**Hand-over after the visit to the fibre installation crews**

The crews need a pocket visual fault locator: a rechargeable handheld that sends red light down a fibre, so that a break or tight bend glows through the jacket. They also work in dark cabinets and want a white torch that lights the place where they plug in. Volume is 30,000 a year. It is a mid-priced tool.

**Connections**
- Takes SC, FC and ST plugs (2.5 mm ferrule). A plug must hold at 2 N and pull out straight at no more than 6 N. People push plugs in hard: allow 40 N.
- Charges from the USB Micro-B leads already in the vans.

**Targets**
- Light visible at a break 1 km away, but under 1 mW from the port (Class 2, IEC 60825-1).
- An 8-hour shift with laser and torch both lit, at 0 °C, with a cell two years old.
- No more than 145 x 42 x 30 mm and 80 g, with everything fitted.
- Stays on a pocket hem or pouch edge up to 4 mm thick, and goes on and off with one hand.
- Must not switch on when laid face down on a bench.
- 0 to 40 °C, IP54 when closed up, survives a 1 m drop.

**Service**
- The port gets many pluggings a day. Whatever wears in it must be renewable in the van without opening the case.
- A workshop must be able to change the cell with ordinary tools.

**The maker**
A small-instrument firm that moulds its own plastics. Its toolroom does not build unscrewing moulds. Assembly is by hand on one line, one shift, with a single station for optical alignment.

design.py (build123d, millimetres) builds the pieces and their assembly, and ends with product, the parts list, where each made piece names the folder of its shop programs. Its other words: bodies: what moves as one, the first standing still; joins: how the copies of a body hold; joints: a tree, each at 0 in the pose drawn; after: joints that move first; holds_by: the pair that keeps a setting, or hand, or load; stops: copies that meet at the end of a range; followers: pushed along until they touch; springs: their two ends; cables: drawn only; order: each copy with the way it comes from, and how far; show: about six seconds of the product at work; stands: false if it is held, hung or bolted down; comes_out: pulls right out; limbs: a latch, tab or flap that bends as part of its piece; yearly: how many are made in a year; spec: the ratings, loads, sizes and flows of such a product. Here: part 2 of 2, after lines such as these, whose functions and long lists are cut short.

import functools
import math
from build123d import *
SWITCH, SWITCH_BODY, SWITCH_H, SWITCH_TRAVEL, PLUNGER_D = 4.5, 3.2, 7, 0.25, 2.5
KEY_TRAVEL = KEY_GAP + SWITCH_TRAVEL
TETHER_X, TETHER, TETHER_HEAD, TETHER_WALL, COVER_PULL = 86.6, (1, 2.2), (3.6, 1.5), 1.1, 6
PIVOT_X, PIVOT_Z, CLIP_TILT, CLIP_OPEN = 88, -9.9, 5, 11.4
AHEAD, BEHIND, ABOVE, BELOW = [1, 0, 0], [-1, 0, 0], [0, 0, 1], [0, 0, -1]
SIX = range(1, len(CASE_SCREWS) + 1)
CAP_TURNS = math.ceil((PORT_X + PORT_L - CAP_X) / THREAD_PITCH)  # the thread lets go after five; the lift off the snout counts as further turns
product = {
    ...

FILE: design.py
    "order": [
        {"group": "emitter", "steps": [{"put": ["Diode holder-1"]}, {"put": ["Laser diode-1"], "from": BEHIND, "travel": 8}]},
        {"group": "optics", "steps": [  # aligned while lit, then welded
            {"put": ["Receptacle-1"]},
            {"put": ["Fibre stub-1"], "from": AHEAD, "travel": 10},
            {"put": ["Split sleeve-1"], "from": AHEAD, "travel": 8},
            {"put": ["Adjusting sleeve-1"], "from": BEHIND, "travel": 5},
            {"put": ["@emitter"], "from": BEHIND, "travel": 5},
            {"put": ["Port nose-1"], "from": AHEAD, "travel": 17},
            {"put": ["Nose seal-1"], "from": AHEAD, "travel": 15},
            {"put": ["Torch LED-1"], "from": BEHIND, "travel": 8}]},
        {"group": "electronics", "steps": [
            {"put": ["Circuit board-1"]},
            *[{"put": [f"Switch-{n}", f"Switch plunger-{n}"], "from": ABOVE, "travel": 5} for n in (1, 2)],
            {"put": ["Cell connector-1"], "from": BELOW, "travel": 5},
            {"put": ["@optics"], "from": ABOVE, "travel": 10}]},
        {"group": "back", "steps": [
            {"put": ["Rear shell-1"]},
            {"put": ["Clip spring-1"], "from": BELOW, "travel": 8},
            {"put": ["Pocket clip-1"], "from": BELOW, "travel": 10},
            {"put": ["Clip pin-1"], "from": [0, 1, 0], "travel": 30},
            {"put": ["Long seal-1", "Short seal-1", "Cell pad-1"], "from": ABOVE, "travel": 5}]},
        {"put": ["Front shell-1"]},
        {"put": ["Light guide-1", "Torch key-1", "Cell tape-1"], "from": BELOW, "travel": 12},
        {"put": ["Laser key-1"], "from": BELOW, "travel": 12},
        {"put": ["USB cover-1"], "from": BELOW, "travel": 8},
        {"put": ["@electronics"], "from": BELOW, "travel": 15},
        {"put": ["Board screw-1"], "from": BELOW, "travel": 10},
        {"put": ["Cell-1"], "from": BELOW, "travel": 12},
        {"put": ["Wear stub-1"], "from": AHEAD, "travel": 10},  # through the mouth, once the laser is trimmed
        {"put": ["@back"], "from": BELOW, "travel": 12},
        {"put": [f"Case screw-{n}" for n in SIX], "from": BELOW, "travel": 15},
        {"put": [f"Screw plug-{n}" for n in SIX], "from": BELOW, "travel": 8},
        {"put": ["Overlay-1"], "from": ABOVE, "travel": 6},
        {"put": ["Dust cap-1"], "from": AHEAD, "travel": 15},
    ],

    "show": [
        {"move": {"cap": 360 * CAP_TURNS}, "seconds": 1.5},
        {"move": {"laser key": KEY_TRAVEL}, "seconds": 0.3}, {"light": True, "move": {"laser key": 0}, "seconds": 0.8},
        {"move": {"torch key": KEY_TRAVEL}, "seconds": 0.3}, {"move": {"torch key": 0}, "seconds": 0.3},
        {"move": {"cover pull": COVER_PULL}, "seconds": 0.5}, {"move": {"cover": 90, "clip": CLIP_OPEN}, "seconds": 1},
        {"move": {"cover": 0, "clip": 0}, "seconds": 0.8}, {"move": {"cover pull": 0}, "seconds": 0.5},
    ],
    "stands": False,
    "spec": {"size": [130, 38, 27], "grams": 62, "volts": 3.7, "watts": 0.2, "ip": 54, "run_hours": 10,
             "mates": [["Split sleeve-1", "2.5 mm ferrule"], ["Circuit board-1", "USB Micro-B"]],
             "work": [{"drive": f"{use} key", "by": "finger", "out": f"{use} plunger", "travel": SWITCH_TRAVEL, "newtons": 2.5} for use in ("torch", "laser")]},
}
